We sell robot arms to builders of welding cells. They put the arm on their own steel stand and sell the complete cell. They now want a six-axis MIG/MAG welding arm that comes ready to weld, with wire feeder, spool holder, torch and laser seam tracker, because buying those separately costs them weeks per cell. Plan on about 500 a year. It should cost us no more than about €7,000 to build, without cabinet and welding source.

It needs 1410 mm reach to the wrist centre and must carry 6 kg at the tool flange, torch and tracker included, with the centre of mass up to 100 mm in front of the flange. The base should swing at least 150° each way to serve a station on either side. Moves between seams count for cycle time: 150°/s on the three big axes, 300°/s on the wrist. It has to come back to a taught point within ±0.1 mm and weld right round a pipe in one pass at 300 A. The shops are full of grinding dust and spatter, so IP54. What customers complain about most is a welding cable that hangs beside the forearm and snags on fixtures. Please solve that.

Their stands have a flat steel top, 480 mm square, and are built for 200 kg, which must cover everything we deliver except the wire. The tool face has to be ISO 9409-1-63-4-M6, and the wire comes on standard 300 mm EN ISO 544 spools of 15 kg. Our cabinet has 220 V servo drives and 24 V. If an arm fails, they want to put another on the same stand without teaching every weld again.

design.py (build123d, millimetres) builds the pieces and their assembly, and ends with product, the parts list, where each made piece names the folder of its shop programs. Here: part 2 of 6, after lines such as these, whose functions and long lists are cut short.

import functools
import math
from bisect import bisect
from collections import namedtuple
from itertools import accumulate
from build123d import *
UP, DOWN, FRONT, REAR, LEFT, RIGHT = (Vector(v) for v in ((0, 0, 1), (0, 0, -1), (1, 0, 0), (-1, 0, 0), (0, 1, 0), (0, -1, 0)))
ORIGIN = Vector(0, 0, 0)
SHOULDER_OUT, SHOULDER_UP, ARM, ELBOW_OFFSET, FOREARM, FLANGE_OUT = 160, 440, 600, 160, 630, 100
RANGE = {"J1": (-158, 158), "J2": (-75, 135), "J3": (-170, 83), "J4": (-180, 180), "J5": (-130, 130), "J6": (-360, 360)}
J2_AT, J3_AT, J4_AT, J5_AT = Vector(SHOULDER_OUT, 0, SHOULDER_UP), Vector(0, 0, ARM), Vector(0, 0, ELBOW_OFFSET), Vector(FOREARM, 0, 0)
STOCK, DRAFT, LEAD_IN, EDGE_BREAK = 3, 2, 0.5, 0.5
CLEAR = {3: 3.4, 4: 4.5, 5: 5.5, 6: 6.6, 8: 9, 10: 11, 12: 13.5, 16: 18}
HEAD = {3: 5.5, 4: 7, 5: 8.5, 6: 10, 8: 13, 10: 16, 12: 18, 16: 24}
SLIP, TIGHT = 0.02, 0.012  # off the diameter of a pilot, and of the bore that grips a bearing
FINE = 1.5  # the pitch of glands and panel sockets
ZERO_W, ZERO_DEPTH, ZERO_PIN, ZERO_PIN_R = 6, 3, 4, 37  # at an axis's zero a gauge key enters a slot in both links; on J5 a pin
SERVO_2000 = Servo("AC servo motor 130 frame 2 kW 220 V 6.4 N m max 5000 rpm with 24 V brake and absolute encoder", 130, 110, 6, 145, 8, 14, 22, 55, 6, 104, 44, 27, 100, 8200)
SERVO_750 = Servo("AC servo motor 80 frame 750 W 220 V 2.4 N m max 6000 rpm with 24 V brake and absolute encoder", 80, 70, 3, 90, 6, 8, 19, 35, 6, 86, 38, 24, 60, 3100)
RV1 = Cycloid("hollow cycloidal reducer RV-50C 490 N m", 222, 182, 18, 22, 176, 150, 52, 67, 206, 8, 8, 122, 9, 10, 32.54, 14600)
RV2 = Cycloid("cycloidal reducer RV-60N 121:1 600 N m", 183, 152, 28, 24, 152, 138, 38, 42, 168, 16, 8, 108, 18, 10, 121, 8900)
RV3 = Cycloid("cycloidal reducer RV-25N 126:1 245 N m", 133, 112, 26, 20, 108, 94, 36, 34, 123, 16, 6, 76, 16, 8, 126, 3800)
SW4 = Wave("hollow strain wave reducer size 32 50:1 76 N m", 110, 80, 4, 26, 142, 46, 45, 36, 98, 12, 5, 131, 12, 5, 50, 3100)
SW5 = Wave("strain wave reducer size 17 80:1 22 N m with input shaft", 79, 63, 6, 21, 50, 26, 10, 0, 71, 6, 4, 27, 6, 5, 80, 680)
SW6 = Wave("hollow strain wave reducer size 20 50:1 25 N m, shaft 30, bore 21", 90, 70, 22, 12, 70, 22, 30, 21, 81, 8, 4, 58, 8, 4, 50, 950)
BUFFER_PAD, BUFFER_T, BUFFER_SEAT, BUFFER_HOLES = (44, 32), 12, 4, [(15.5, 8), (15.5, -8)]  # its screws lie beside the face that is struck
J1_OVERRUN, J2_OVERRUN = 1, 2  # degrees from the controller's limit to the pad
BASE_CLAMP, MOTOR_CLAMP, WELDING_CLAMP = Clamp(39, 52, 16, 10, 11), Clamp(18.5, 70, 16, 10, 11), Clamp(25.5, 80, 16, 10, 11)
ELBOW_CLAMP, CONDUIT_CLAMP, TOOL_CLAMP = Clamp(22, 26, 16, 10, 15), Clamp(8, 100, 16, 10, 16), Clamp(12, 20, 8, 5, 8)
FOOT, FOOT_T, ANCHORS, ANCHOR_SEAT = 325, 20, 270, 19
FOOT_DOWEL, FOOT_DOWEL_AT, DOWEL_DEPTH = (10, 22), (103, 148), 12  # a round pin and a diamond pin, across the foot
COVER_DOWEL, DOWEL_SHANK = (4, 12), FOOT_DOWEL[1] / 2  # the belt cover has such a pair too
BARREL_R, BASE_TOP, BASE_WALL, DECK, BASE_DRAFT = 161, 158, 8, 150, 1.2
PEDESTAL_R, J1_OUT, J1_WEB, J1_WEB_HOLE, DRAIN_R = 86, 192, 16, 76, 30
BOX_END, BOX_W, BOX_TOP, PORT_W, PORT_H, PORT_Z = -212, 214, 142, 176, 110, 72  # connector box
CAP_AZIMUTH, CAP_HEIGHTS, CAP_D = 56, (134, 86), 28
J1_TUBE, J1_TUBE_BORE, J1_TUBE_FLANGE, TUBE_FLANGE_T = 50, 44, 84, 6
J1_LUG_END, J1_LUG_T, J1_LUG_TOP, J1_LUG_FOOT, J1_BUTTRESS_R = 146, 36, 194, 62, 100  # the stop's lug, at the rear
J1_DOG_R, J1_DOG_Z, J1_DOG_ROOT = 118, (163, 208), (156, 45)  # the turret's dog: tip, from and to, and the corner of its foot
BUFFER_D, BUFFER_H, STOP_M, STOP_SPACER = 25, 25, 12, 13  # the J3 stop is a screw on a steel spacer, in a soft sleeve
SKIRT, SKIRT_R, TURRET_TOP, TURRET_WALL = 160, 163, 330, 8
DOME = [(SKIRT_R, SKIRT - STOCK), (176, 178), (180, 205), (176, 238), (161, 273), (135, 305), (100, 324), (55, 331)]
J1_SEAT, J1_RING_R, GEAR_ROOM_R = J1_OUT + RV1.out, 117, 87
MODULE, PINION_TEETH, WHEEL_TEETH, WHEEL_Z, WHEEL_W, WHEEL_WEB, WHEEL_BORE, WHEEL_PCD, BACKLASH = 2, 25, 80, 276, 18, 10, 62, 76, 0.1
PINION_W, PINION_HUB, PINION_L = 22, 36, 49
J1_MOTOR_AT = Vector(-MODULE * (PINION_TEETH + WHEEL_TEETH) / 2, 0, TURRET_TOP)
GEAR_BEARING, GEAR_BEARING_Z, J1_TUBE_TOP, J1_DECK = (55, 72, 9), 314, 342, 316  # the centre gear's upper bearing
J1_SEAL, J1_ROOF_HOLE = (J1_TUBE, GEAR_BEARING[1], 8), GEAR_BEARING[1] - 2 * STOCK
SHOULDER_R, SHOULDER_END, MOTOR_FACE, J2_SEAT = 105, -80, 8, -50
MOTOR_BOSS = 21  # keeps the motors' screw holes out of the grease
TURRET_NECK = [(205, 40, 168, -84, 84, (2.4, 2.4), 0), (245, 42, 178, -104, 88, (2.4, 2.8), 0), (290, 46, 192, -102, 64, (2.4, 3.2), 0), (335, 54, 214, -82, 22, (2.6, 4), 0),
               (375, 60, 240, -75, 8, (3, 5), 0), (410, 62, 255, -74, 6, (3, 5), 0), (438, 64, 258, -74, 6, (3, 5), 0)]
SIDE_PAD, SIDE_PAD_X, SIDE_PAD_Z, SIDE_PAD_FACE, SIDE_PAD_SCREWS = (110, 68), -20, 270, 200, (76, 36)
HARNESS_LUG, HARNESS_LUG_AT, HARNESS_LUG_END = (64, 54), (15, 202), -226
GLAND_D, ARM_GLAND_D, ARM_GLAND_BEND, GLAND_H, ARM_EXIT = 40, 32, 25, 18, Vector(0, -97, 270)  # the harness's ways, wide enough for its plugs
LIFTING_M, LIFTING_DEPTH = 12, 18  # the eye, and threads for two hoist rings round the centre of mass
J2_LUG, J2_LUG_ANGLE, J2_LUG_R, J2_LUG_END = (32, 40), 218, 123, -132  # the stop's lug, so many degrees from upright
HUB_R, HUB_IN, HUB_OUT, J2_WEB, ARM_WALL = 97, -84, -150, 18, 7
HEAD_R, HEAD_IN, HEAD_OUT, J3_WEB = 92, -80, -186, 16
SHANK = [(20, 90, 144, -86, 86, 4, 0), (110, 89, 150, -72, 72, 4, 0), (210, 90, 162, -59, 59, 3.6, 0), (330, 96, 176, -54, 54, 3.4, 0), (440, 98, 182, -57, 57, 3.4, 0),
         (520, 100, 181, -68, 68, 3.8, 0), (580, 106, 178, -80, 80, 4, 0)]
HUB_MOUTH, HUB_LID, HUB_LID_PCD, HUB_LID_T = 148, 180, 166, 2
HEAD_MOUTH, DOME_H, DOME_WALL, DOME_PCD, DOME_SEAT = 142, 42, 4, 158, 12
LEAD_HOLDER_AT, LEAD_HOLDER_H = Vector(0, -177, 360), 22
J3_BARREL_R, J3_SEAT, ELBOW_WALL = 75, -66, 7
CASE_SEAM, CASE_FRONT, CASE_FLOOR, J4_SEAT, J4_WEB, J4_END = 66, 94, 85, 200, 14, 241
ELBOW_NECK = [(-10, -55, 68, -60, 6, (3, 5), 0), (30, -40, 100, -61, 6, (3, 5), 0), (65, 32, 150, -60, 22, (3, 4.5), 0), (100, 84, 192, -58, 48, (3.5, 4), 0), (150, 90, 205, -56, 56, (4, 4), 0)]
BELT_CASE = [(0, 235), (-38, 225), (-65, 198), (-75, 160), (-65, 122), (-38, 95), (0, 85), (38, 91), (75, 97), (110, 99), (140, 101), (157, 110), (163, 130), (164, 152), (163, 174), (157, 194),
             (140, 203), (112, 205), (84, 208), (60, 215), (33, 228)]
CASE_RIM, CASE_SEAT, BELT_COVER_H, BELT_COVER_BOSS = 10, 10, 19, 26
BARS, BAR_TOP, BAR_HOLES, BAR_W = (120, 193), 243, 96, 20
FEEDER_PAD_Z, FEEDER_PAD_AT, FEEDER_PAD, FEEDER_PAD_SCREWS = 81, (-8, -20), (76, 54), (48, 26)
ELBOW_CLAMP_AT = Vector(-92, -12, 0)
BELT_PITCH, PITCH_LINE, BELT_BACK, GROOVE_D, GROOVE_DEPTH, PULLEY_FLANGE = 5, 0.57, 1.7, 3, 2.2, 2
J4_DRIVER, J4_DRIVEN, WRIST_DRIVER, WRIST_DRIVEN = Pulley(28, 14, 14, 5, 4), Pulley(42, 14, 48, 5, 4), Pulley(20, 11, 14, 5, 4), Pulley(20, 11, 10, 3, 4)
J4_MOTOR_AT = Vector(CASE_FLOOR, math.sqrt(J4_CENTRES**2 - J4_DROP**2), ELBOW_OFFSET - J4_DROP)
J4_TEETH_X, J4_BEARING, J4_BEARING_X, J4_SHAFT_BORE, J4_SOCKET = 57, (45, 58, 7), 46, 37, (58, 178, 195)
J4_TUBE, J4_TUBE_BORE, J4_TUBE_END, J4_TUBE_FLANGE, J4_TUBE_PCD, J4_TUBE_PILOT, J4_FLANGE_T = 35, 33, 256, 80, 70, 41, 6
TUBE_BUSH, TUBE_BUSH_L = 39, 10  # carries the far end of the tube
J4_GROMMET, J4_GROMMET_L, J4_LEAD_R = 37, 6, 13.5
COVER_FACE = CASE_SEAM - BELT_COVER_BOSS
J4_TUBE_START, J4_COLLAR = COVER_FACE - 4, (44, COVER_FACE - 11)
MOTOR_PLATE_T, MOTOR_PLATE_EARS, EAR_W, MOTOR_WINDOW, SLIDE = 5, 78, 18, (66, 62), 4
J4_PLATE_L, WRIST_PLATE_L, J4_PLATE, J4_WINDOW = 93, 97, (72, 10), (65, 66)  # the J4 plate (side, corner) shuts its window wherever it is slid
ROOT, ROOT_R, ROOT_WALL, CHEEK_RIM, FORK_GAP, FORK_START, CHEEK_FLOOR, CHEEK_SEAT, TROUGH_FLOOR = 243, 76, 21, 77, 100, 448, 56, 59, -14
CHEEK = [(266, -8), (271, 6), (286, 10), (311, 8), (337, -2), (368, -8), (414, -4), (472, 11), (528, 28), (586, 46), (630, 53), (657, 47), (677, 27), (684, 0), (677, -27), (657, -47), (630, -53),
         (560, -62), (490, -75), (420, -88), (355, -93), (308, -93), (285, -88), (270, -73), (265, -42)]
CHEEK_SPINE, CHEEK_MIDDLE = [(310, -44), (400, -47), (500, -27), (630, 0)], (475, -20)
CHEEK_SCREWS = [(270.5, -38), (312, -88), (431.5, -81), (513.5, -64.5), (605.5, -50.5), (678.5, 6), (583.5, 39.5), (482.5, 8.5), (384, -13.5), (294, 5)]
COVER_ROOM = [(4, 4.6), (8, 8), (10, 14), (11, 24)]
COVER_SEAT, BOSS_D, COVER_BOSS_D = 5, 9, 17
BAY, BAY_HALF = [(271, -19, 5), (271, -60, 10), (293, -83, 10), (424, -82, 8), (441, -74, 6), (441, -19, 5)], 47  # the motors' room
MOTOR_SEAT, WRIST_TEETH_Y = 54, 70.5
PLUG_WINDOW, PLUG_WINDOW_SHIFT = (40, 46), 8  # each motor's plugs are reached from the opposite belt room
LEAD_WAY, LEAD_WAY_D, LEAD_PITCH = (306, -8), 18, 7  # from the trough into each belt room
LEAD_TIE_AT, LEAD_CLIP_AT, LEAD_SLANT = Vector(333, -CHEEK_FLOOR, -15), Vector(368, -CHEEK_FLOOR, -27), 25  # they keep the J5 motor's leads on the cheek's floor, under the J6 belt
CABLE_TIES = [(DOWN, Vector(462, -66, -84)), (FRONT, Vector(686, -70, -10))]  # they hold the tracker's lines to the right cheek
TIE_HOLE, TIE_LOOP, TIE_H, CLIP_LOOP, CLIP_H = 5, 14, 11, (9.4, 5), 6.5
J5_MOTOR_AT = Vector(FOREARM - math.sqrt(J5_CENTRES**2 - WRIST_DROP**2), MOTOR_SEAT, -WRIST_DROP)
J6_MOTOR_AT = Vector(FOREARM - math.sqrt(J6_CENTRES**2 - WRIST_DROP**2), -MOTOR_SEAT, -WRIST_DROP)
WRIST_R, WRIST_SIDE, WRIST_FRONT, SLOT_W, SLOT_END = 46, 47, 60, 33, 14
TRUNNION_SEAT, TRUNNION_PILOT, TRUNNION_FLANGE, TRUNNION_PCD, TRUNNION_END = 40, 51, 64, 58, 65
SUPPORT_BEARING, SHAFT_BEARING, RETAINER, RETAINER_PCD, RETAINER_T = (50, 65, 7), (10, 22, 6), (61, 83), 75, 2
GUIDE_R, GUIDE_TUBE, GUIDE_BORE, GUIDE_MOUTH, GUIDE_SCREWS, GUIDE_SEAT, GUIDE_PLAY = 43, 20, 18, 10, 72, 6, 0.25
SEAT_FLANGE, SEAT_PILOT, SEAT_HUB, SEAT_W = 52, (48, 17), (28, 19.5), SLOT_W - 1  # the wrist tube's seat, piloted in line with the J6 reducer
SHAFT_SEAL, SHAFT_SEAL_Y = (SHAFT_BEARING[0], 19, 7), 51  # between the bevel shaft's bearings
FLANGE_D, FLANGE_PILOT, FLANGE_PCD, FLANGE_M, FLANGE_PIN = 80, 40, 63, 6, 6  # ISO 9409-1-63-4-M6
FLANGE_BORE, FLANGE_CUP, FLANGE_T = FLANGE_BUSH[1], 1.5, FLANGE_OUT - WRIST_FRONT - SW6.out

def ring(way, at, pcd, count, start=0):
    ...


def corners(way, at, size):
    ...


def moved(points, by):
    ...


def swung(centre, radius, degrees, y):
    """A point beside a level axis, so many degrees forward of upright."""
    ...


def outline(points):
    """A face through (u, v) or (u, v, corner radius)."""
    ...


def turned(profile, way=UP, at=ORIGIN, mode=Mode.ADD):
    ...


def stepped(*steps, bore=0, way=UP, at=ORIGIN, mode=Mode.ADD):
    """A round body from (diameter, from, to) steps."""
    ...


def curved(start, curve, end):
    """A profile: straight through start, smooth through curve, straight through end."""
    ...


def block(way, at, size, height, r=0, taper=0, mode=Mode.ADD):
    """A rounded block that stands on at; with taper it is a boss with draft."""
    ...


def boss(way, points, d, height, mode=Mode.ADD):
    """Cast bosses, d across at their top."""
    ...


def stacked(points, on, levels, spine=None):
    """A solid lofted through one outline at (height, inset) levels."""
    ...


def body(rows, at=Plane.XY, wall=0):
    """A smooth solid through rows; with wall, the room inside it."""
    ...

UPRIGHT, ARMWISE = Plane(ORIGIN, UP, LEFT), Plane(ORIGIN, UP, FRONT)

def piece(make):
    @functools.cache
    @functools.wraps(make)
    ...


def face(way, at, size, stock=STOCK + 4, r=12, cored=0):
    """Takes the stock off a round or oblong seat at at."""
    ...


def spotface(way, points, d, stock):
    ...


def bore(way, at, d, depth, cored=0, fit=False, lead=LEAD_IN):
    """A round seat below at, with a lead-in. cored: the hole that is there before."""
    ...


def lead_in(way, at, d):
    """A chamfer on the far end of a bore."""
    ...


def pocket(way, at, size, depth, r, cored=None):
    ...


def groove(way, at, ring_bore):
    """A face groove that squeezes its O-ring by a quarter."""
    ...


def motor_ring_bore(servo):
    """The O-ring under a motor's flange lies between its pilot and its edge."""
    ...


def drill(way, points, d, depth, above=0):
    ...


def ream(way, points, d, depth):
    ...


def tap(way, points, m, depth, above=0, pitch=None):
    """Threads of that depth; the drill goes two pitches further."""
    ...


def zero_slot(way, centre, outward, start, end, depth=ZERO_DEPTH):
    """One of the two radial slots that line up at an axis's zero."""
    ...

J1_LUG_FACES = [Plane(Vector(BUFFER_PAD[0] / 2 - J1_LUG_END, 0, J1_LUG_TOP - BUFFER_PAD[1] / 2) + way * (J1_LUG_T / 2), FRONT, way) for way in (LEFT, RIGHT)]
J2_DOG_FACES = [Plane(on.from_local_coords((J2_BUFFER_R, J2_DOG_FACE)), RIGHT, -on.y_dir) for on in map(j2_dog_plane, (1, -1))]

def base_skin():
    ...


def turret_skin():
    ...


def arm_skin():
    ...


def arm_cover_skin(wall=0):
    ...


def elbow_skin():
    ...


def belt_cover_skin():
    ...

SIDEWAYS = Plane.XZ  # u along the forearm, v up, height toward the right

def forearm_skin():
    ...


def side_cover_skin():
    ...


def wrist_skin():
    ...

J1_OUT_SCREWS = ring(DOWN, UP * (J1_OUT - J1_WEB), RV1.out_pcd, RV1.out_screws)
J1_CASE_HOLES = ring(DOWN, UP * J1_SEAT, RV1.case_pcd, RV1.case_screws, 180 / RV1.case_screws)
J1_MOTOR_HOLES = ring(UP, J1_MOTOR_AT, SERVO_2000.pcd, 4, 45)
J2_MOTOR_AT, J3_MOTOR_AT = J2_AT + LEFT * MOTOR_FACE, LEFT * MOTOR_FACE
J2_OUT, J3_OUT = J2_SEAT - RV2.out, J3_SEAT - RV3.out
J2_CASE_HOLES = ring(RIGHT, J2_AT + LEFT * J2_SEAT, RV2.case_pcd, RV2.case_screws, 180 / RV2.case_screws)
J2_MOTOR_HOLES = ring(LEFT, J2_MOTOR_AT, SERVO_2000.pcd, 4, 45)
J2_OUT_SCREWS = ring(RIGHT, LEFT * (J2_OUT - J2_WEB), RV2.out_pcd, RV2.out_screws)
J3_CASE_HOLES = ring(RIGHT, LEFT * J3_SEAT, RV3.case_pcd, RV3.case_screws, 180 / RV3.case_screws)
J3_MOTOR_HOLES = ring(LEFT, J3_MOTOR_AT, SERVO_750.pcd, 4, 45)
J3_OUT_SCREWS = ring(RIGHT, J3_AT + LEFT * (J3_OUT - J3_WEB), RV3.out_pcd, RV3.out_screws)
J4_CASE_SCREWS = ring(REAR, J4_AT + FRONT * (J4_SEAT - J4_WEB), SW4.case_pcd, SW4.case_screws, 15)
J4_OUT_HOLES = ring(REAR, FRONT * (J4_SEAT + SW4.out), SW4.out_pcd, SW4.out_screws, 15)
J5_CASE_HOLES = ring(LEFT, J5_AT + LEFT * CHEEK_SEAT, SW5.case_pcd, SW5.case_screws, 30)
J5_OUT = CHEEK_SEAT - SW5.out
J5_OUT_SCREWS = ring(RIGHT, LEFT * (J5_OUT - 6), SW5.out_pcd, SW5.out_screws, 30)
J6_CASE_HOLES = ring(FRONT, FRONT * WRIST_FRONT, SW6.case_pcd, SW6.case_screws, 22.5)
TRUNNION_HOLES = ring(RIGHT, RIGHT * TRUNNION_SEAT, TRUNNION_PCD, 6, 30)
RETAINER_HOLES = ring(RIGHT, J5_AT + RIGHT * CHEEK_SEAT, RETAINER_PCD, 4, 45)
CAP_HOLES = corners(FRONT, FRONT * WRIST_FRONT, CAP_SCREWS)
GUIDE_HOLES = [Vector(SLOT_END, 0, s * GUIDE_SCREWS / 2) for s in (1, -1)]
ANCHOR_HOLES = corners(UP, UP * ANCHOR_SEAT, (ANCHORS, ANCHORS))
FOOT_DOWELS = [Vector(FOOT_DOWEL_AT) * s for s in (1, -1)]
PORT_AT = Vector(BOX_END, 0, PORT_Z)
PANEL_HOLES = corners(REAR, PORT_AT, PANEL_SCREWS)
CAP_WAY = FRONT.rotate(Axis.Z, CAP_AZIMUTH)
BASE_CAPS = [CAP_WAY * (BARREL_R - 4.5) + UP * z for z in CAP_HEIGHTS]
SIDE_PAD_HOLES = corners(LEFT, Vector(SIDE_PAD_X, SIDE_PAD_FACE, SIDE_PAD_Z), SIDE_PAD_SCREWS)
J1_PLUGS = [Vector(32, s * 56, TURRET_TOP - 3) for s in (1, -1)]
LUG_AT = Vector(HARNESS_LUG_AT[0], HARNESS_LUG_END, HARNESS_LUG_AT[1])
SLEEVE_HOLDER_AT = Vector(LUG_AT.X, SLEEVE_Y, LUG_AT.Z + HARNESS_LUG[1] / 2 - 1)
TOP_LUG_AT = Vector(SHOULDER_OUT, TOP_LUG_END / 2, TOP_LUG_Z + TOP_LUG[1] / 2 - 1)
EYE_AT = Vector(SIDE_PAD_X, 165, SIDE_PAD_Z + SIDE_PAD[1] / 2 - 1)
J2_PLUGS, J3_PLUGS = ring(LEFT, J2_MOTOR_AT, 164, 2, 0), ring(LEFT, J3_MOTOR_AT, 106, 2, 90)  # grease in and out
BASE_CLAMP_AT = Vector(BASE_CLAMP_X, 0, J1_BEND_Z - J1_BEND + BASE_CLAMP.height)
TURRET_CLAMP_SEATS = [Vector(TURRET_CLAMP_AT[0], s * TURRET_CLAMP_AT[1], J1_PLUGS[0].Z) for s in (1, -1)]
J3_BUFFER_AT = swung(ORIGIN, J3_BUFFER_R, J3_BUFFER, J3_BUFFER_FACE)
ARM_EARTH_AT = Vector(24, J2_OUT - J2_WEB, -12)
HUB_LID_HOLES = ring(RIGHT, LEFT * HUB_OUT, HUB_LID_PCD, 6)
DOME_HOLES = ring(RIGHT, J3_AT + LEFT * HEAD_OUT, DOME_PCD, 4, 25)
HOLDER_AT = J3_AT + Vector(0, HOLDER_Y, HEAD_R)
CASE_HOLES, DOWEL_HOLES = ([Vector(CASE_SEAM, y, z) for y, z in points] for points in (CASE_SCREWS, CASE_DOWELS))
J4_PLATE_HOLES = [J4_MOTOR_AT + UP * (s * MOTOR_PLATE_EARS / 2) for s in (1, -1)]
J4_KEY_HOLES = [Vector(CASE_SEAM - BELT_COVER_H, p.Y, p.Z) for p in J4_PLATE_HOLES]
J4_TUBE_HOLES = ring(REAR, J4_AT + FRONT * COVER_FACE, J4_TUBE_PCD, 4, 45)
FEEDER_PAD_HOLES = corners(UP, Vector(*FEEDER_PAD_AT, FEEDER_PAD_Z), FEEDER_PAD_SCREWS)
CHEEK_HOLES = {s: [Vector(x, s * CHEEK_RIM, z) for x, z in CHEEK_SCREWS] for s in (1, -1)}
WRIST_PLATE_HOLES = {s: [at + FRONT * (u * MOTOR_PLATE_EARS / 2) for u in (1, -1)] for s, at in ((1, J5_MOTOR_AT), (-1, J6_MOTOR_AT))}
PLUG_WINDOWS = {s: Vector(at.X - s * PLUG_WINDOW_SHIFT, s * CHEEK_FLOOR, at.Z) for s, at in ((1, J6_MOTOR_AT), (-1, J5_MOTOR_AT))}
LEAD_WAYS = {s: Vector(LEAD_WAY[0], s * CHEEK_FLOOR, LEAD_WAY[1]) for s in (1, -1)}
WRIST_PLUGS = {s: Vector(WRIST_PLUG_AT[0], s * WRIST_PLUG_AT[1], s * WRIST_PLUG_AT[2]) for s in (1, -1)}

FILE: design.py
# ================================================================ Castings
@functools.cache
def base_room():
    inner = BARREL_R - BASE_WALL
    with BuildPart() as room:
        turned([(0, -STOCK), (inner - 12, -STOCK), (inner - 12, FOOT_T - 4, 3), (inner, FOOT_T + 4, 5), (inner - 3, DECK - 10, 8), (PEDESTAL_R + 3, DECK - 10, 10), (PEDESTAL_R - 9, J1_OUT - J1_WEB - 2, 5),
                (J1_TUBE_BORE / 2, J1_OUT - J1_WEB - 2), (J1_TUBE_BORE / 2, J1_OUT + 2 * STOCK), (0, J1_OUT + 2 * STOCK)])
        block(FRONT, PORT_AT + FRONT * 14, (BOX_W - 22, PORT_H + 10), 100, 10)
        block(FRONT, PORT_AT + REAR * 10, (PORT_W, PORT_H), 30, 10)
        boss(DOWN, [BASE_CLAMP_AT + UP * 48], 22, 48 + STOCK, Mode.SUBTRACT)
    return room.part


@piece
def make_base():
    with BuildPart() as base:
        add(base_skin())
        add(base_room(), mode=Mode.SUBTRACT)
        face(DOWN, Vector(-28, 0, 0), (FOOT + 80, FOOT + 24), STOCK + 1, 8)
        spotface(DOWN, J1_OUT_SCREWS, HEAD[RV1.out_m] + 2, 4)
        face(UP, UP * (J1_OUT + STOCK), 2 * PEDESTAL_R + 12, STOCK + 1)
        face(UP, UP * BASE_TOP, 2 * BARREL_R + 14, STOCK + 1, cored=2 * J1_LUG_END + 4)
        bore(UP, UP * (J1_OUT + STOCK), RV1.carrier, STOCK, J1_TUBE_BORE, fit=True)
        bore(UP, UP * J1_OUT, J1_TUBE_FLANGE, TUBE_FLANGE_T, J1_TUBE_BORE, fit=True)
        bore(UP, UP * (J1_OUT - TUBE_FLANGE_T), J1_WEB_HOLE, J1_WEB - TUBE_FLANGE_T + 3, J1_TUBE_BORE, lead=0)
        drill(UP, moved(J1_OUT_SCREWS, UP * J1_WEB), CLEAR[RV1.out_m], J1_WEB + 1)
        drill(DOWN, moved(ANCHOR_HOLES, DOWN * ANCHOR_SEAT), CLEAR[16], FOOT_T + 2)
        ream(DOWN, FOOT_DOWELS, FOOT_DOWEL[0], DOWEL_DEPTH)
        spotface(UP, ANCHOR_HOLES, HEAD[16] + 4, STOCK + 1)
        spotface(DOWN, [BASE_CLAMP_AT], 24, STOCK + 1)
        tap(DOWN, [BASE_CLAMP_AT], BASE_CLAMP.m, BASE_CLAMP.stud + 3)
        for on in J1_LUG_FACES:
            tap(on.z_dir, [on.from_local_coords(p) for p in BUFFER_HOLES], 5, 10, above=1)
        zero_slot(UP, UP * BASE_TOP, RIGHT, BARREL_R - 13, BARREL_R)
        face(REAR, PORT_AT, (BOX_W + 20, BOX_TOP + 24), 8, 8)
        tap(REAR, PANEL_HOLES, 5, 10)
        spotface(CAP_WAY, BASE_CAPS, CAP_D + 2, 6)
        tap(CAP_WAY, BASE_CAPS, 16, 12)
    return base.part


@functools.cache
def turret_room():
    wall, tower = TURRET_WALL, SERVO_2000.frame + 14 - 2 * TURRET_WALL
    with BuildPart() as works:  # the reducer's ring, the gear room, the shoulder's barrel and the stop dog stand in the room
        turned([(0, J1_SEAT - STOCK), (J1_RING_R, J1_SEAT - STOCK, 3), (J1_RING_R, J1_SEAT + 24, 6), (GEAR_ROOM_R + wall, J1_SEAT + 34, 8), (GEAR_ROOM_R + wall, TURRET_TOP + 10), (0, TURRET_TOP + 10)])
        turned([(0, J1_SEAT + 4), (36, J1_SEAT + 4, 8), (36, TURRET_TOP), (0, TURRET_TOP)], at=Vector(J1_MOTOR_AT.X, 0, 0))
        stepped((2 * SHOULDER_R - 4, -120, 40), way=LEFT, at=J2_AT)
        stepped((J2_LUG[1] + 16, 0, 50), way=RIGHT, at=swung(J2_AT, J2_LUG_R, J2_LUG_ANGLE, J2_SEAT))
        lean = math.radians(180 - RANGE["J1"][1] - J1_OVERRUN)  # the dog's flanks lie flat on the pads
        flank = [(x, x * math.tan(lean) - (J1_LUG_T / 2 + BUFFER_T) / math.cos(lean), r) for x, r in ((J1_DOG_R, 3), (J1_DOG_ROOT[0] + 3, 7))]
        half = [*flank, (*J1_DOG_ROOT, 4), (DOME[2][0], J1_DOG_ROOT[1] + 12)]
        extrude(Plane.XY.offset(J1_DOG_Z[0]) * outline(half + [(p[0], -p[1], *p[2:]) for p in half[::-1]]), J1_DOG_Z[1] - J1_DOG_Z[0], dir=UP)
    with BuildPart() as room:
        turned(curved([(0, SKIRT - 8), (SKIRT_R - wall, SKIRT - 8)], [(SKIRT_R - wall, SKIRT), (168, 181), (172, 205), (168, 236), (154, 269), (130, 298), (97, 316)], [(0, 316)]))
        add(body(TURRET_NECK[1:-1], UPRIGHT, wall))
        block(UP, Vector(J1_MOTOR_AT.X, 0, 262), (tower - 6, tower - 4), J1_DECK - 262, 10)
        block(LEFT, Vector(SIDE_PAD_X, 100, SIDE_PAD_Z - 4), (SIDE_PAD[0] - 2 * wall, SIDE_PAD[1] - 3 * wall), SIDE_PAD_FACE - 114, 10)
        block(RIGHT, Vector(LUG_AT.X, -150, LUG_AT.Z), (HARNESS_LUG[0] - 2 * wall, HARNESS_LUG[1] - 2 * wall), -HARNESS_LUG_END - 150 - LIFTING_DEPTH - 6, 8)
        add(works.part, mode=Mode.SUBTRACT)
        turned([(0, J1_SEAT - 6), (GEAR_ROOM_R, J1_SEAT - 6), (GEAR_ROOM_R, J1_DECK, 10), (48, J1_DECK), (44, GEAR_BEARING_Z - STOCK), (J1_ROOF_HOLE / 2, GEAR_BEARING_Z - STOCK),
                (J1_ROOF_HOLE / 2, TURRET_TOP + 8), (0, TURRET_TOP + 8)])
        turned([(0, J1_SEAT + 14), (29, J1_SEAT + 14, 5), (29, TURRET_TOP + 8), (0, TURRET_TOP + 8)], at=Vector(J1_MOTOR_AT.X, 0, 0))
        boss(DOWN, J1_MOTOR_HOLES, 18, MOTOR_BOSS, Mode.SUBTRACT)
        boss(DOWN, TURRET_CLAMP_SEATS, 20, MOTOR_CLAMP.stud + 12, Mode.SUBTRACT)
    return room.part


@functools.cache
def shoulder_room():
    with BuildPart() as room:
        turned([(0, SHOULDER_END - STOCK), (RV2.outer / 2 - 2, SHOULDER_END - STOCK), (RV2.outer / 2 - 2, J2_SEAT - STOCK), (RV2.pilot / 2 - STOCK, J2_SEAT - STOCK), (RV2.pilot / 2 - STOCK, J2_SEAT + 20),
                (SHOULDER_R - 11, J2_SEAT + 24, 4), (SHOULDER_R - 11, MOTOR_FACE - 14, 6), (SERVO_2000.pilot / 2 - STOCK, MOTOR_FACE - 14), (SERVO_2000.pilot / 2 - STOCK, MOTOR_FACE + STOCK), (0, MOTOR_FACE + STOCK)], LEFT, J2_AT)
        boss(RIGHT, J2_MOTOR_HOLES, 18, MOTOR_BOSS, Mode.SUBTRACT)
    return room.part


@piece
def make_turret():
    with BuildPart() as turret:
        add(turret_skin())
        add([turret_room(), shoulder_room()], mode=Mode.SUBTRACT)
        face(DOWN, UP * SKIRT, 2 * SKIRT_R + 16, 8, cored=2 * SKIRT_R - 36)
        face(DOWN, UP * J1_SEAT, 2 * J1_DOG_R - 6, STOCK + 1, cored=2 * GEAR_ROOM_R - 8)
        bore(DOWN, UP * J1_SEAT, RV1.pilot, RV1.back + 2, 2 * GEAR_ROOM_R, fit=True, lead=1)
        tap(DOWN, J1_CASE_HOLES, RV1.case_m, 16)
        face(DOWN, UP * GEAR_BEARING_Z, GEAR_BEARING[1] + 20, STOCK + 1, cored=J1_ROOF_HOLE)
        bore(DOWN, UP * GEAR_BEARING_Z, GEAR_BEARING[1], TURRET_TOP + STOCK + 1 - GEAR_BEARING_Z, J1_ROOF_HOLE, fit=True)
        face(UP, J1_MOTOR_AT, (SERVO_2000.frame + 18, SERVO_2000.frame + 16), 9, 8)
        bore(UP, J1_MOTOR_AT, SERVO_2000.pilot, SERVO_2000.spigot + 1, 58, fit=True)
        groove(UP, J1_MOTOR_AT, motor_ring_bore(SERVO_2000))
        tap(UP, J1_MOTOR_HOLES, SERVO_2000.screw, 13)
        face(UP, UP * (TURRET_TOP + STOCK), J1_SEAL[1] + 4, 5)
        lead_in(UP, UP * (TURRET_TOP + STOCK), J1_SEAL[1])
        zero_slot(DOWN, UP * SKIRT, RIGHT, SKIRT_R - 10, SKIRT_R + 3)
        spotface(UP, J1_PLUGS, 16, 7)
        tap(UP, J1_PLUGS, 10, 17)
        spotface(UP, TURRET_CLAMP_SEATS, 22, 9)
        tap(UP, TURRET_CLAMP_SEATS, MOTOR_CLAMP.m, MOTOR_CLAMP.stud + 3)
        spotface(UP, [EYE_AT], 32, 7)
        tap(UP, [EYE_AT], LIFTING_M, 20)
        tap(UP, [TOP_LUG_AT], LIFTING_M, LIFTING_DEPTH, above=2)
        tap(RIGHT, [LUG_AT], LIFTING_M, LIFTING_DEPTH)
        spotface(UP, [SLEEVE_HOLDER_AT], 22, 5)
        tap(UP, [SLEEVE_HOLDER_AT], 8, 11)
        face(RIGHT, J2_AT + LEFT * SHOULDER_END, 2 * SHOULDER_R - 2, STOCK + 1, cored=RV2.outer - 20)
        bore(RIGHT, J2_AT + LEFT * SHOULDER_END, RV2.outer + 3, J2_SEAT - SHOULDER_END, RV2.pilot - 2 * STOCK)
        bore(RIGHT, J2_AT + LEFT * J2_SEAT, RV2.pilot, RV2.back, RV2.pilot - 2 * STOCK, fit=True, lead=1)
        tap(RIGHT, J2_CASE_HOLES, RV2.case_m, 14)
        zero_slot(RIGHT, J2_AT + LEFT * SHOULDER_END, REAR, SHOULDER_R - 14, SHOULDER_R + 1)
        face(LEFT, J2_MOTOR_AT, 2 * SHOULDER_R - 14, 12, cored=SERVO_2000.pilot - 16)
        bore(LEFT, J2_MOTOR_AT, SERVO_2000.pilot, 15, SERVO_2000.pilot - 2 * STOCK, fit=True)
        groove(LEFT, J2_MOTOR_AT, motor_ring_bore(SERVO_2000))
        tap(LEFT, J2_MOTOR_HOLES, SERVO_2000.screw, 13)
        tap(LEFT, J2_PLUGS, 10, 18)
        face(LEFT, Vector(SIDE_PAD_X, SIDE_PAD_FACE, SIDE_PAD_Z), (SIDE_PAD[0] + 8, SIDE_PAD[1] + 8), STOCK + 1, 8)
        tap(LEFT, SIDE_PAD_HOLES, 8, 18)
    return turret.part


@functools.cache
def arm_room():
    hub, head = J2_OUT - J2_WEB - STOCK, J3_OUT - J3_WEB - STOCK
    with BuildPart() as room:
        add(body(SHANK, ARMWISE, ARM_WALL))
        stepped((2 * HUB_R - 8, hub, 0), way=LEFT, mode=Mode.SUBTRACT)
        stepped((2 * HEAD_R - 10, head, 0), way=LEFT, at=J3_AT, mode=Mode.SUBTRACT)
        stepped((2 * HUB_R - 8, HUB_OUT, HUB_OUT + 19), way=LEFT, mode=Mode.SUBTRACT)
        stepped((2 * HEAD_R + 2, HEAD_OUT, HEAD_OUT + 19), way=LEFT, at=J3_AT, mode=Mode.SUBTRACT)
        boss(RIGHT, [ARM_EXIT], ARM_GLAND_D + 14, 11, Mode.SUBTRACT)
        boss(LEFT, [LEAD_HOLDER_AT], 18, 14, Mode.SUBTRACT)
        for at, r, mouth, out, floor in ((ORIGIN, HUB_R, HUB_MOUTH, HUB_OUT, hub), (J3_AT, HEAD_R, HEAD_MOUTH, HEAD_OUT, head)):
            turned([(0, out - 8), (mouth / 2, out - 8), (mouth / 2, out + 15, 2), (r - ARM_WALL - 1, out + 18, 4), (r - ARM_WALL - 1, floor - 1, 6), (0, floor - 1)], LEFT, at)
    return room.part


@functools.cache
def arm_socket():
    with BuildPart() as room:  # the head's skirt over the J3 reducer
        turned([(0, J3_OUT + 4 + STOCK), (RV3.outer / 2, J3_OUT + 4 + STOCK), (RV3.outer / 2, HEAD_IN + 8), (0, HEAD_IN + 8)], LEFT, J3_AT)
    return room.part


@piece
def make_lower_arm():
    with BuildPart() as arm:
        add(arm_skin())
        add([arm_room(), arm_socket()], mode=Mode.SUBTRACT)
        face(LEFT, LEFT * HUB_IN, 2 * HUB_R + 4, 11)
        bore(LEFT, LEFT * HUB_IN, RV2.carrier, HUB_IN - J2_OUT, fit=True)
        face(LEFT, J3_AT + LEFT * HEAD_IN, 2 * HEAD_R, 8, cored=RV3.outer - 10)
        bore(LEFT, J3_AT + LEFT * HEAD_IN, RV3.outer + 7, HEAD_IN - J3_OUT - 4)
        bore(LEFT, J3_AT + LEFT * (J3_OUT + 4), RV3.carrier, 4, fit=True)
        for at, r, mouth, out, unit, screws in ((ORIGIN, HUB_R, HUB_MOUTH, HUB_OUT, RV2, J2_OUT_SCREWS), (J3_AT, HEAD_R, HEAD_MOUTH, HEAD_OUT, RV3, J3_OUT_SCREWS)):
            web = Vector(0, screws[0].Y, at.Z)
            face(RIGHT, at + LEFT * out, 2 * r + 4, 8, cored=mouth - 10)
            face(RIGHT, web, unit.out_pcd + HEAD[unit.out_m] + 8, STOCK + 2)
            drill(RIGHT, screws, CLEAR[unit.out_m], J2_WEB + 1)
            tap(RIGHT, [web], 10, J2_WEB + 4)
        tap(RIGHT, [ARM_EARTH_AT], 5, 10)
        tap(RIGHT, HUB_LID_HOLES, 5, 10)
        tap(RIGHT, DOME_HOLES, 5, 12)
        tap(UP, [HOLDER_AT], 8, 11, above=1)
        face(RIGHT, LEAD_HOLDER_AT, 24, 4)
        tap(RIGHT, [LEAD_HOLDER_AT], 8, 18)
        zero_slot(LEFT, LEFT * HUB_IN, REAR, HUB_R - 11, HUB_R + 2)
        zero_slot(LEFT, J3_AT + LEFT * HEAD_IN, REAR, HEAD_R - 24, HEAD_R - 6)
        face(LEFT, ARM_EXIT, ARM_GLAND_D + 16, 6)
        tap(LEFT, [ARM_EXIT], ARM_GLAND_D, 14, pitch=FINE)
        for on in J2_DOG_FACES:
            tap(on.z_dir, [on.from_local_coords(p) for p in BUFFER_HOLES], 5, 10)
    return arm.part


@functools.cache
def arm_cover_room():
    with BuildPart() as room:
        add(arm_cover_skin(DOME_WALL))
        boss(DOWN, ring(UP, UP * DOME_H, DOME_PCD, 4, 25), 18, DOME_H + 6, Mode.SUBTRACT)
    return room.part


@piece
def make_arm_cover():
    holes = ring(UP, UP * DOME_SEAT, DOME_PCD, 4, 25)
    with BuildPart() as cover:
        add(arm_cover_skin())
        add(arm_cover_room(), mode=Mode.SUBTRACT)
        face(DOWN, ORIGIN, 2 * HEAD_R + 8, STOCK + 1, cored=DOME_PCD - 24)
        drill(DOWN, moved(holes, DOWN * DOME_SEAT), CLEAR[5], DOME_SEAT + 0.5)
        spotface(UP, holes, HEAD[5] + 2.5, 18)
    return cover.part


@functools.cache
def elbow_room():
    wall, web = ELBOW_WALL, J4_SEAT - J4_WEB - 2
    with BuildPart() as neck:
        add(body(ELBOW_NECK[1:], UPRIGHT, wall))
        stepped((2 * J3_BARREL_R - 4, -90, 70), way=LEFT, mode=Mode.SUBTRACT)
        block(REAR, Vector(CASE_FRONT, 0, ELBOW_OFFSET), (200, 2 * (ELBOW_OFFSET - 62)), 200, mode=Mode.SUBTRACT)
        block(FRONT, Vector(web, 0, ELBOW_OFFSET), (200, 200), 60, mode=Mode.SUBTRACT)
    with BuildPart() as room:
        turned([(0, CASE_SEAM), (61, CASE_SEAM), (61, web, 5), (SW4.pilot / 2 - STOCK, web), (SW4.pilot / 2 - STOCK, J4_SEAT + STOCK), (62, J4_SEAT + STOCK), (69.5, J4_SEAT + 20), (69.5, J4_END + 10), (0, J4_END + 10)], FRONT, J4_AT)
        add(stacked(BELT_CASE, Plane.YZ, [(CASE_SEAM - 12, CASE_RIM), (CASE_FLOOR - 2, CASE_RIM + 0.5)]))
        add(neck.part)
    return room.part


@functools.cache
def elbow_socket():
    with BuildPart() as room:  # the J3 grease room
        turned([(0, J3_SEAT - STOCK), (RV3.pilot / 2 - STOCK, J3_SEAT - STOCK), (RV3.pilot / 2 - STOCK, J3_SEAT + 22), (J3_BARREL_R - 11, J3_SEAT + 28, 4), (J3_BARREL_R - 11, MOTOR_FACE - 13, 4),
                (SERVO_750.pilot / 2 - STOCK, MOTOR_FACE - 13), (SERVO_750.pilot / 2 - STOCK, MOTOR_FACE + STOCK), (0, MOTOR_FACE + STOCK)], LEFT)
        boss(RIGHT, J3_MOTOR_HOLES, 14, MOTOR_BOSS, Mode.SUBTRACT)
    return room.part

@piece
def make_elbow_housing():
    seam = Vector(CASE_SEAM, J4_MOTOR_AT.Y, J4_MOTOR_AT.Z)
    with BuildPart() as elbow:
        add(elbow_skin())
        add([elbow_room(), elbow_socket()], mode=Mode.SUBTRACT)
        face(RIGHT, LEFT * J3_SEAT, 2 * J3_BARREL_R + 2, STOCK + 1, cored=RV3.pilot - 16)
        bore(RIGHT, LEFT * J3_SEAT, RV3.pilot, RV3.back + 1, RV3.pilot - 2 * STOCK, fit=True, lead=1)
        tap(RIGHT, J3_CASE_HOLES, RV3.case_m, 17)
        zero_slot(RIGHT, LEFT * J3_SEAT, REAR, J3_BARREL_R - 8, J3_BARREL_R + 1)
        spotface(RIGHT, [J3_BUFFER_AT], BUFFER_D + 7, STOCK + 1)
        tap(RIGHT, [J3_BUFFER_AT], STOP_M, 20)
        face(LEFT, J3_MOTOR_AT, 2 * J3_BARREL_R - 22, 8, cored=SERVO_750.pilot - 16)
        bore(LEFT, J3_MOTOR_AT, SERVO_750.pilot, 14, SERVO_750.pilot - 2 * STOCK, fit=True)
        groove(LEFT, J3_MOTOR_AT, motor_ring_bore(SERVO_750))
        tap(LEFT, J3_MOTOR_HOLES, SERVO_750.screw, 14)
        tap(LEFT, J3_PLUGS, 10, 17)
        face(FRONT, J4_AT + FRONT * J4_END, 170, 6, cored=126)
        bore(FRONT, J4_AT + FRONT * J4_END, SW4.output + 3, 22, 139)
        zero_slot(FRONT, J4_AT + FRONT * J4_END, UP, ROOT_R - 6, ROOT_R + 4)
        face(FRONT, J4_AT + FRONT * J4_SEAT, SW4.outer + 4, STOCK + 1, cored=SW4.pilot - 10)
        bore(FRONT, J4_AT + FRONT * J4_SEAT, SW4.pilot, J4_WEB + 3, SW4.pilot - 2 * STOCK, fit=True)
        drill(FRONT, moved(J4_CASE_SCREWS, FRONT * J4_WEB), CLEAR[SW4.case_m], J4_WEB + 3)
        face(REAR, Vector(CASE_SEAM, 45, ELBOW_OFFSET), (260, 154), 8)
        spotface(REAR, J4_CASE_SCREWS, HEAD[SW4.case_m] + 2.5, 3)
        pocket(REAR, seam, J4_WINDOW, CASE_FRONT + 3 - CASE_SEAM, 6)
        pocket(REAR, seam, (J4_PLATE[0] + SLIDE + 1, J4_PLATE[0] + 2), CASE_FLOOR - CASE_SEAM, J4_PLATE[1])
        pocket(REAR, seam, (EAR_W + SLIDE + 2, J4_PLATE_L + 1.5), CASE_FLOOR - CASE_SEAM, 5)
        tap(REAR, J4_PLATE_HOLES, 5, 12)
        tap(REAR, CASE_HOLES, 4, 10)
        ream(REAR, DOWEL_HOLES, COVER_DOWEL[0], 7)
        face(UP, Vector(sum(BARS) / 2, 0, BAR_TOP), (BARS[1] - BARS[0] + 44, BAR_HOLES + 40), 6, 8)
        tap(UP, corners(UP, Vector(sum(BARS) / 2, 0, BAR_TOP), (BARS[1] - BARS[0], BAR_HOLES)), 8, 14)
        face(UP, Vector(*FEEDER_PAD_AT, FEEDER_PAD_Z), (FEEDER_PAD[0] + 8, FEEDER_PAD[1] + 8), 6, 8)
        tap(UP, FEEDER_PAD_HOLES, 8, 12)
        spotface(REAR, [ELBOW_CLAMP_AT], 20, STOCK + 1)
        tap(REAR, [ELBOW_CLAMP_AT], ELBOW_CLAMP.m, ELBOW_CLAMP.stud + 3)
    return elbow.part


@functools.cache
def belt_cover_room():
    with BuildPart() as room:
        add(stacked(BELT_CASE, Plane.YZ.offset(CASE_SEAM), [(STOCK + 1, 4.4), (-6, 5), (-11.5, 6.5), (-14, 11)]))
        boss(FRONT, moved(CASE_HOLES, REAR * 18), 20, 24, Mode.SUBTRACT)
        boss(FRONT, moved(DOWEL_HOLES, REAR * 18), 12, 24, Mode.SUBTRACT)
        boss(FRONT, moved(J4_KEY_HOLES, FRONT), 14, 6, Mode.SUBTRACT)
        boss(FRONT, [J4_AT + FRONT * (J4_BEARING_X - 2)], J4_BEARING[1] + 16, J4_BEARING[2] + 4, Mode.SUBTRACT)
    return room.part


@piece
def make_belt_cover():
    inner = J4_BEARING_X + J4_BEARING[2]
    with BuildPart() as cover:
        add(belt_cover_skin())
        add(belt_cover_room(), mode=Mode.SUBTRACT)
        face(FRONT, Vector(CASE_SEAM, 45, ELBOW_OFFSET), (260, 170), STOCK + 1, 8)
        face(FRONT, J4_AT + FRONT * inner, J4_BEARING[1] + 20, STOCK)
        bore(FRONT, J4_AT + FRONT * inner, J4_BEARING[1], J4_BEARING[2], fit=True)
        bore(FRONT, J4_AT + FRONT * J4_BEARING_X, J4_BEARING[1] - 5, 2, lead=0)
        bore(FRONT, J4_AT + FRONT * (J4_BEARING_X - 2), J4_TUBE_PILOT, J4_BEARING_X - COVER_FACE + 2, fit=True, lead=0)
        ream(FRONT, DOWEL_HOLES, COVER_DOWEL[0], 7)
        face(REAR, J4_AT + FRONT * COVER_FACE, J4_TUBE_FLANGE + 12, STOCK + 1)
        tap(REAR, J4_TUBE_HOLES, 4, 8)
        drill(FRONT, CASE_HOLES, CLEAR[4], CASE_SEAT + 0.5)
        spotface(REAR, moved(CASE_HOLES, REAR * CASE_SEAT), 14, BELT_COVER_H + 1 - CASE_SEAT)
        tap(REAR, J4_KEY_HOLES, 8, 11)  # the belt is tensioned through these, with its bearing in place
    return cover.part


@functools.cache
def cheek_room():
    """The belt room in the right cheek, between its screw bosses."""
    with BuildPart() as room:
        add(stacked(CHEEK, SIDEWAYS, [(CHEEK_FLOOR, 5.6), (CHEEK_RIM + STOCK + 1, 4.7)]))
        boss(RIGHT, moved(CHEEK_HOLES[-1], LEFT * 24), BOSS_D, 30, Mode.SUBTRACT)
        boss(RIGHT, [J5_AT + RIGHT * (CHEEK_FLOOR - 1)], RETAINER[1] - 2, CHEEK_SEAT + STOCK - CHEEK_FLOOR, Mode.SUBTRACT)
    return room.part


@functools.cache
def forearm_room():
    """The trough of the torch cable with the gap of the fork and, shut off from them, the motors' room."""
    half, start = FORK_GAP / 2, ROOT + ROOT_WALL
    with BuildPart() as room:
        extrude(Plane.YZ.offset(start) * outline([(-half, TROUGH_FLOOR, 12), (half, TROUGH_FLOOR, 12), (half, 66, 49), (-half, 66, 49)]), FOREARM - start, dir=FRONT)
        extrude(Plane.XY * outline([(FORK_START, -half, 24), (FOREARM + 70, -half), (FOREARM + 70, half), (FORK_START, half, 24)]), 105, both=True)
        extrude(SIDEWAYS * outline(BAY), BAY_HALF, both=True)
        for s, at in PLUG_WINDOWS.items():
            block(RIGHT * s, at, PLUG_WINDOW, CHEEK_FLOOR - BAY_HALF + 3, 8)
        stepped((TUBE_BUSH - 2 * STOCK, ROOT - 10, start + 1), way=FRONT)
        for at in (J5_MOTOR_AT, J6_MOTOR_AT):
            way = LEFT if at.Y > 0 else RIGHT
            block(way, at - way * 10, (MOTOR_WINDOW[0] - 6, MOTOR_WINDOW[1] - 6), 10 + CHEEK_FLOOR - MOTOR_SEAT, 8)
        stepped((SW5.pilot - 2 * STOCK, -CHEEK_SEAT - STOCK + 1, CHEEK_SEAT + STOCK - 1), way=LEFT, at=J5_AT)
    return room.part


@functools.cache
def forearm_shell():
    with BuildPart() as shell:
        add(forearm_skin())
        add([cheek_room(), cheek_room().mirror(Plane.XZ)], mode=Mode.SUBTRACT)
    return shell.part


@piece
def make_forearm():
    with BuildPart() as forearm:
        add(forearm_shell())
        add(forearm_room(), mode=Mode.SUBTRACT)
        face(REAR, FRONT * ROOT, 2 * ROOT_R + 16, 9)
        bore(REAR, FRONT * ROOT, SW4.output, J4_SEAT + SW4.out - ROOT, TUBE_BUSH - 2 * STOCK, fit=True)
        bore(REAR, FRONT * (J4_SEAT + SW4.out), TUBE_BUSH, TUBE_BUSH_L, TUBE_BUSH - 2 * STOCK, fit=True)
        bore(REAR, FRONT * J4_TUBE_END, J4_GROMMET, ROOT + ROOT_WALL + 3 - J4_TUBE_END, TUBE_BUSH - 2 * STOCK, lead=0)
        tap(REAR, J4_OUT_HOLES, SW4.out_m, 14)
        zero_slot(REAR, FRONT * ROOT, UP, ROOT_R - 6, ROOT_R + 4, ZERO_DEPTH - 0.5)
        for s, way, motor in ((1, LEFT, J5_MOTOR_AT), (-1, RIGHT, J6_MOTOR_AT)):
            rim = Vector(motor.X, s * CHEEK_RIM, motor.Z)
            face(way, SIDEWAYS.from_local_coords(CHEEK_MIDDLE) + way * CHEEK_RIM, (450, 180), STOCK + 1, 8)
            pocket(way, rim, MOTOR_WINDOW, CHEEK_RIM - BAY_HALF + 1, 6)
            pocket(way, rim, (WRIST_PLATE_L + SLIDE + 1, EAR_W + 2), CHEEK_RIM - MOTOR_SEAT, 5)
            tap(way, WRIST_PLATE_HOLES[s], 5, 9)
            face(way, J5_AT + way * CHEEK_SEAT, RETAINER[1] + 2, STOCK, cored=SW5.pilot - 16)
            bore(way, J5_AT + way * CHEEK_SEAT, SW5.pilot if s > 0 else SUPPORT_BEARING[1], CHEEK_SEAT - FORK_GAP / 2 + 1, SW5.pilot - 2 * STOCK, fit=True)
            tap(way, CHEEK_HOLES[s], 4, 10)
            drill(way, [LEAD_WAYS[s]], LEAD_WAY_D, 10)
        tap(LEFT, J5_CASE_HOLES, SW5.case_m, 11)
        tap(RIGHT, RETAINER_HOLES, 3, 10)
        ream(RIGHT, [J5_AT + Vector(ZERO_PIN_R, -CHEEK_SEAT, 0)], ZERO_PIN, CHEEK_SEAT - FORK_GAP / 2 + 1)
        for way, at in CABLE_TIES:
            drill(way, [at], TIE_HOLE, 11)
        drill(RIGHT, [LEAD_TIE_AT, LEAD_CLIP_AT], TIE_HOLE, 9.5)
    return forearm.part


@functools.cache
def side_cover_room():
    with BuildPart() as room:
        add(stacked(CHEEK, Plane.XY, [(-STOCK - 1, 4), *COVER_ROOM], CHEEK_SPINE))
        boss(DOWN, [Vector(x, z, 16) for x, z in CHEEK_SCREWS], COVER_BOSS_D, 21, Mode.SUBTRACT)
    return room.part


def side_cover(side):
    out = DOWN if side > 0 else UP
    holes = [Vector(x, z) + out * COVER_SEAT for x, z in CHEEK_SCREWS]
    with BuildPart() as cover:
        add(side_cover_skin())
        add(side_cover_room(), mode=Mode.SUBTRACT)
        if side > 0:
            mirror(about=Plane.XY, mode=Mode.REPLACE)
        face(-out, Vector(CHEEK_MIDDLE), (450, 180), STOCK + 1, 8)
        drill(-out, moved(holes, -out * COVER_SEAT), CLEAR[4], COVER_SEAT + 0.5)
        spotface(out, holes, HEAD[4] + 5, 10)
    return cover.part


@piece
def make_left_cover():
    return side_cover(1)


@piece
def make_right_cover():
    return side_cover(-1)


@functools.cache
def wrist_room():
    with BuildPart() as room:
        stepped((SEAT_PILOT[0] - 2 * STOCK, SLOT_END - 6, SEAT_PILOT[1] + STOCK), (50, SEAT_PILOT[1] + STOCK, WRIST_FRONT - SW6.back + 2), (SW6.pilot - 2 * STOCK, WRIST_FRONT - SW6.back + 2, WRIST_FRONT + 5), way=FRONT)
        for way in (UP, DOWN):
            block(way, FRONT * (SLOT_END - STOCK - 40), (80, SLOT_W - 4), 66, 5, 1.2)
        stepped((TRUNNION_PILOT - 2 * STOCK, 0, WRIST_SIDE + 6), way=RIGHT)
    return room.part


@piece
def make_wrist_housing():
    nose = WRIST_FRONT - SW6.back - 1
    with BuildPart() as wrist:
        add(wrist_skin())
        add(wrist_room(), mode=Mode.SUBTRACT)
        face(FRONT, FRONT * WRIST_FRONT, 130, 6, cored=50)
        bore(FRONT, FRONT * WRIST_FRONT, SW6.pilot, WRIST_FRONT - nose, 50, fit=True)
        bore(FRONT, FRONT * nose, 56, nose - SEAT_PILOT[1], SEAT_PILOT[0] - 2 * STOCK, lead=0)
        bore(FRONT, FRONT * SEAT_PILOT[1], SEAT_PILOT[0], SEAT_PILOT[1] - SLOT_END + 1, SEAT_PILOT[0] - 2 * STOCK, fit=True, lead=0)
        tap(FRONT, J6_CASE_HOLES, SW6.case_m, 10)
        tap(FRONT, CAP_HOLES, 4, 8)
        pocket(REAR, REAR * WRIST_R, (SLOT_W, 124), WRIST_R + SLOT_END, 10, (SLOT_W - 2 * STOCK, 124))
        tap(REAR, GUIDE_HOLES, 3, 8)
        for way in (LEFT, RIGHT):
            face(way, way * WRIST_SIDE + FRONT * 8, (130, 110), 7, 8)
        bore(LEFT, LEFT * WRIST_SIDE, SW5.pilot + 3, WRIST_SIDE - J5_OUT - 3)
        bore(LEFT, LEFT * (J5_OUT + 3), SW5.output, 3, fit=True)
        drill(LEFT, moved(J5_OUT_SCREWS, LEFT * 6), CLEAR[SW5.out_m], 7)
        bore(RIGHT, RIGHT * WRIST_SIDE, TRUNNION_FLANGE + 2, WRIST_SIDE - TRUNNION_SEAT, TRUNNION_PILOT - 2 * STOCK)
        bore(RIGHT, RIGHT * TRUNNION_SEAT, TRUNNION_PILOT, TRUNNION_SEAT - SLOT_W / 2 + 1, TRUNNION_PILOT - 2 * STOCK, fit=True)
        bore(RIGHT, LEFT * (SLOT_W / 2 - 4), SW5.out_pcd + 11, J5_OUT - 6 - SLOT_W / 2 + 4, lead=0)
        tap(RIGHT, TRUNNION_HOLES, 3, 8)
        ream(RIGHT, [Vector(ZERO_PIN_R, -WRIST_SIDE, 0)], ZERO_PIN, 6)
        for s, at in WRIST_PLUGS.items():
            tap(UP * s, [at], 6, 27, above=3)
    return wrist.part


# ================================================================ Turned pieces and gears
def spur_outline(teeth):
    """Involute teeth of MODULE, 20 degrees, with a tooth on the x axis."""
    pitch, angle = MODULE * teeth / 2, math.radians(20)
    base, tip, root = pitch * math.cos(angle), pitch + MODULE, pitch - 1.25 * MODULE
    involute = lambda r: math.tan(a := math.acos(min(base / r, 1))) - a
    half = lambda r: math.degrees((math.pi * MODULE - BACKLASH) / 4 / pitch + involute(pitch) - involute(r))
    low = root + 0.3 * MODULE
    flank = [(root, half(low) + math.degrees(0.16 * MODULE / root)), *((r, half(r)) for r in (low, (low + tip) / 2, tip))]
    edges = []
    for k in range(teeth):
        rise, fall = ([Vector(r, 0).rotate(Axis.Z, 360 * k / teeth + s * a) for r, a in flank] for s in (-1, 1))
        edges += [Edge.make_line(*rise[:2]), Edge.make_three_point_arc(*rise[1:]), Edge.make_line(rise[3], fall[3]), Edge.make_three_point_arc(*fall[:0:-1]), Edge.make_line(fall[1], fall[0]),
                  Edge.make_line(fall[0], rise[0].rotate(Axis.Z, 360 / teeth))]
    return Face(Wire(edges))


def keyway(shaft, key, start, end):
    """DIN 6885, toward +x."""
    top = key_top(shaft, key)
    block(UP, Vector(top / 2, 0, start), (top, key), end - start, mode=Mode.SUBTRACT)


def key_top(shaft, key):
    return shaft / 2 + key / 2 - 0.2


def profile(bore, *steps, edge=0.5):
    """(radius, height) round a turned piece from (diameter, from, to) steps outside and inside; the ends are chamfered."""
    def side(rows, sign):
        pts = [(d / 2, z) for d, *ends in rows for z in ends]
        (r0, z0), (r1, z1) = pts[0], pts[-1]
        return [(r0 - sign * edge, z0), (r0, z0 + edge), *pts[1:-1], (r1, z1 - edge), (r1 - sign * edge, z1)] if r0 else pts
    inside = bore if isinstance(bore, list) else [(bore, steps[0][1], steps[-1][2])]
    return side(steps, 1) + side(inside, -1)[::-1]


def eased(section, *corner):
    """Fills an inside corner, where the quench would start a crack."""
    k = section.index(corner)
    return [*section[:k], *(tuple(Vector(corner) + (Vector(section[j]) - Vector(corner)).normalized())[:2] for j in (k - 1, k + 1)), *section[k + 1:]]


WHEEL_RIM, SHAFT_SEAT_FROM = MODULE * WHEEL_TEETH - 24, TRUNNION_SEAT + 1 - SHAFT_BEARING[2]
J4_SEAT_D, SUPPORT_SEAT_D, SHAFT_SEAT_D = J4_BEARING[0] + TIGHT, SUPPORT_BEARING[0] + TIGHT, SHAFT_BEARING[0] + TIGHT / 2  # k5 to m5 in the bearings
SECTIONS = {
    "J1 tube": profile(J1_TUBE_BORE, (J1_TUBE_FLANGE - 2 * SLIP, 0, TUBE_FLANGE_T), (J1_TUBE, TUBE_FLANGE_T, J1_TUBE_TOP - J1_OUT + TUBE_FLANGE_T), edge=1),
    "J1 wheel": eased(profile([(WHEEL_BORE, 0, WHEEL_WEB), (WHEEL_RIM, WHEEL_WEB, WHEEL_W)], (MODULE * (WHEEL_TEETH + 2), 0, WHEEL_W)), WHEEL_RIM / 2, WHEEL_WEB),
    "J1 pinion": eased(profile(SERVO_2000.shaft, (PINION_HUB, 0, PINION_L - PINION_W), (MODULE * (PINION_TEETH + 2), PINION_L - PINION_W, PINION_L)), PINION_HUB / 2, PINION_L - PINION_W),
    "J4 shaft": profile([(J4_SHAFT_BORE, J4_BEARING_X - 1, J4_SOCKET[1]), (SW4.shaft, *J4_SOCKET[1:])], (J4_SEAT_D, J4_BEARING_X - 1, J4_BEARING_X + J4_BEARING[2]),
                        (J4_DRIVEN.bore - SLIP, J4_BEARING_X + J4_BEARING[2], J4_TEETH_X + J4_DRIVEN.width), (J4_DRIVEN.bore + 3, J4_TEETH_X + J4_DRIVEN.width, J4_SOCKET[1] - 6), (J4_SOCKET[0], J4_SOCKET[1] - 6, J4_SOCKET[2])),
    "J4 tube flange": profile([(J4_GROMMET, J4_COLLAR[1], J4_COLLAR[1] + J4_GROMMET_L), (J4_TUBE_BORE, J4_COLLAR[1] + J4_GROMMET_L, J4_TUBE_START), (J4_TUBE + 0.1, J4_TUBE_START, COVER_FACE + 4)],
                              (*J4_COLLAR, COVER_FACE - J4_FLANGE_T), (J4_TUBE_FLANGE, COVER_FACE - J4_FLANGE_T, COVER_FACE), (J4_TUBE_PILOT - SLIP, COVER_FACE, COVER_FACE + 4), edge=0.8),
    "Tube seat": profile(GUIDE_TUBE - 3 * TIGHT, (SEAT_FLANGE, GUIDE_MOUTH, SLOT_END), (SEAT_PILOT[0] - 2 * SLIP, SLOT_END, SEAT_PILOT[1]), (SEAT_HUB[0], SEAT_PILOT[1], SEAT_HUB[1])),
    "Trunnion": profile([(SHAFT_BEARING[1] - TIGHT, TRUNNION_SEAT - 6, TRUNNION_SEAT + 1), (SHAFT_SEAL[1] - 1.5, TRUNNION_SEAT + 1, SHAFT_SEAL_Y),
                         (SHAFT_SEAL[1], SHAFT_SEAL_Y, TRUNNION_END - SHAFT_BEARING[2]), (SHAFT_BEARING[1] - TIGHT, TRUNNION_END - SHAFT_BEARING[2], TRUNNION_END)],
                        (TRUNNION_PILOT - SLIP, TRUNNION_SEAT - 6, TRUNNION_SEAT), (TRUNNION_FLANGE, TRUNNION_SEAT, TRUNNION_SEAT + 6), (SUPPORT_BEARING[0] + 2, TRUNNION_SEAT + 6, CHEEK_SEAT - SUPPORT_BEARING[2]),
                        (SUPPORT_SEAT_D, CHEEK_SEAT - SUPPORT_BEARING[2], TRUNNION_END)),
    "Bevel shaft": profile(0, (SHAFT_BEARING[0] - SLIP, 21, SHAFT_SEAT_FROM - 1), (SHAFT_SEAT_D, SHAFT_SEAT_FROM, TRUNNION_END), (SHAFT_BEARING[0] + 3, TRUNNION_END, WRIST_TEETH_Y),
                           (SHAFT_BEARING[0] - SLIP, WRIST_TEETH_Y, WRIST_TEETH_Y + WRIST_DRIVEN.width + PULLEY_FLANGE)),
    "Tool flange": profile([(SW6.output, -FLANGE_CUP, 0), (FLANGE_BORE, 0, FLANGE_T - 4), (FLANGE_PILOT, FLANGE_T - 4, FLANGE_T)], (FLANGE_D, -FLANGE_CUP, FLANGE_T)),
}
WHEEL_HOLES = ring(UP, UP * WHEEL_WEB, WHEEL_PCD, 6)
FLANGE_SCREWS = ring(UP, UP * (FLANGE_T - 5), SW6.out_pcd, SW6.out_screws)
FLANGE_HOLES, FLANGE_DOWEL = ring(UP, UP * FLANGE_T, FLANGE_PCD, 4, 22.5), ring(UP, UP * FLANGE_T, FLANGE_PCD, 1, 67.5)
J4_SHAFT_SCREWS = [(way, way * (J4_SOCKET[0] / 2) + UP * (J4_SOCKET[2] - 8)) for way in (REAR, LEFT)]
J4_KEY_Z, J4_SOCKET_KEY_Z = J4_TEETH_X + (J4_DRIVEN.width - PULLEY_FLANGE) / 2, J4_SOCKET[2] - 8
BEVEL_KEYS_Z = (SHAFT_SEAT_FROM - 7.5, WRIST_TEETH_Y + (WRIST_DRIVEN.width + PULLEY_FLANGE) / 2)


@piece
def make_j1_tube():
    with BuildPart() as tube:
        turned(SECTIONS["J1 tube"])
        tap(DOWN, [CAP_WAY * DRAIN_R], 8, TUBE_FLANGE_T + 3)  # the lowest point of the J1 grease room
    return tube.part


@piece
def make_j1_wheel():
    with BuildPart() as wheel:
        turned(SECTIONS["J1 wheel"])
        extrude(spur_outline(WHEEL_TEETH), WHEEL_W, dir=UP, mode=Mode.INTERSECT)
        drill(UP, WHEEL_HOLES, CLEAR[5], WHEEL_WEB + 1)
    return wheel.part


@piece
def make_j1_pinion():
    with BuildPart() as pinion:
        turned(SECTIONS["J1 pinion"])
        extrude(spur_outline(PINION_TEETH), PINION_L, dir=UP, mode=Mode.INTERSECT)
        keyway(SERVO_2000.shaft, SERVO_2000.key, 0, PINION_L)
    return pinion.part
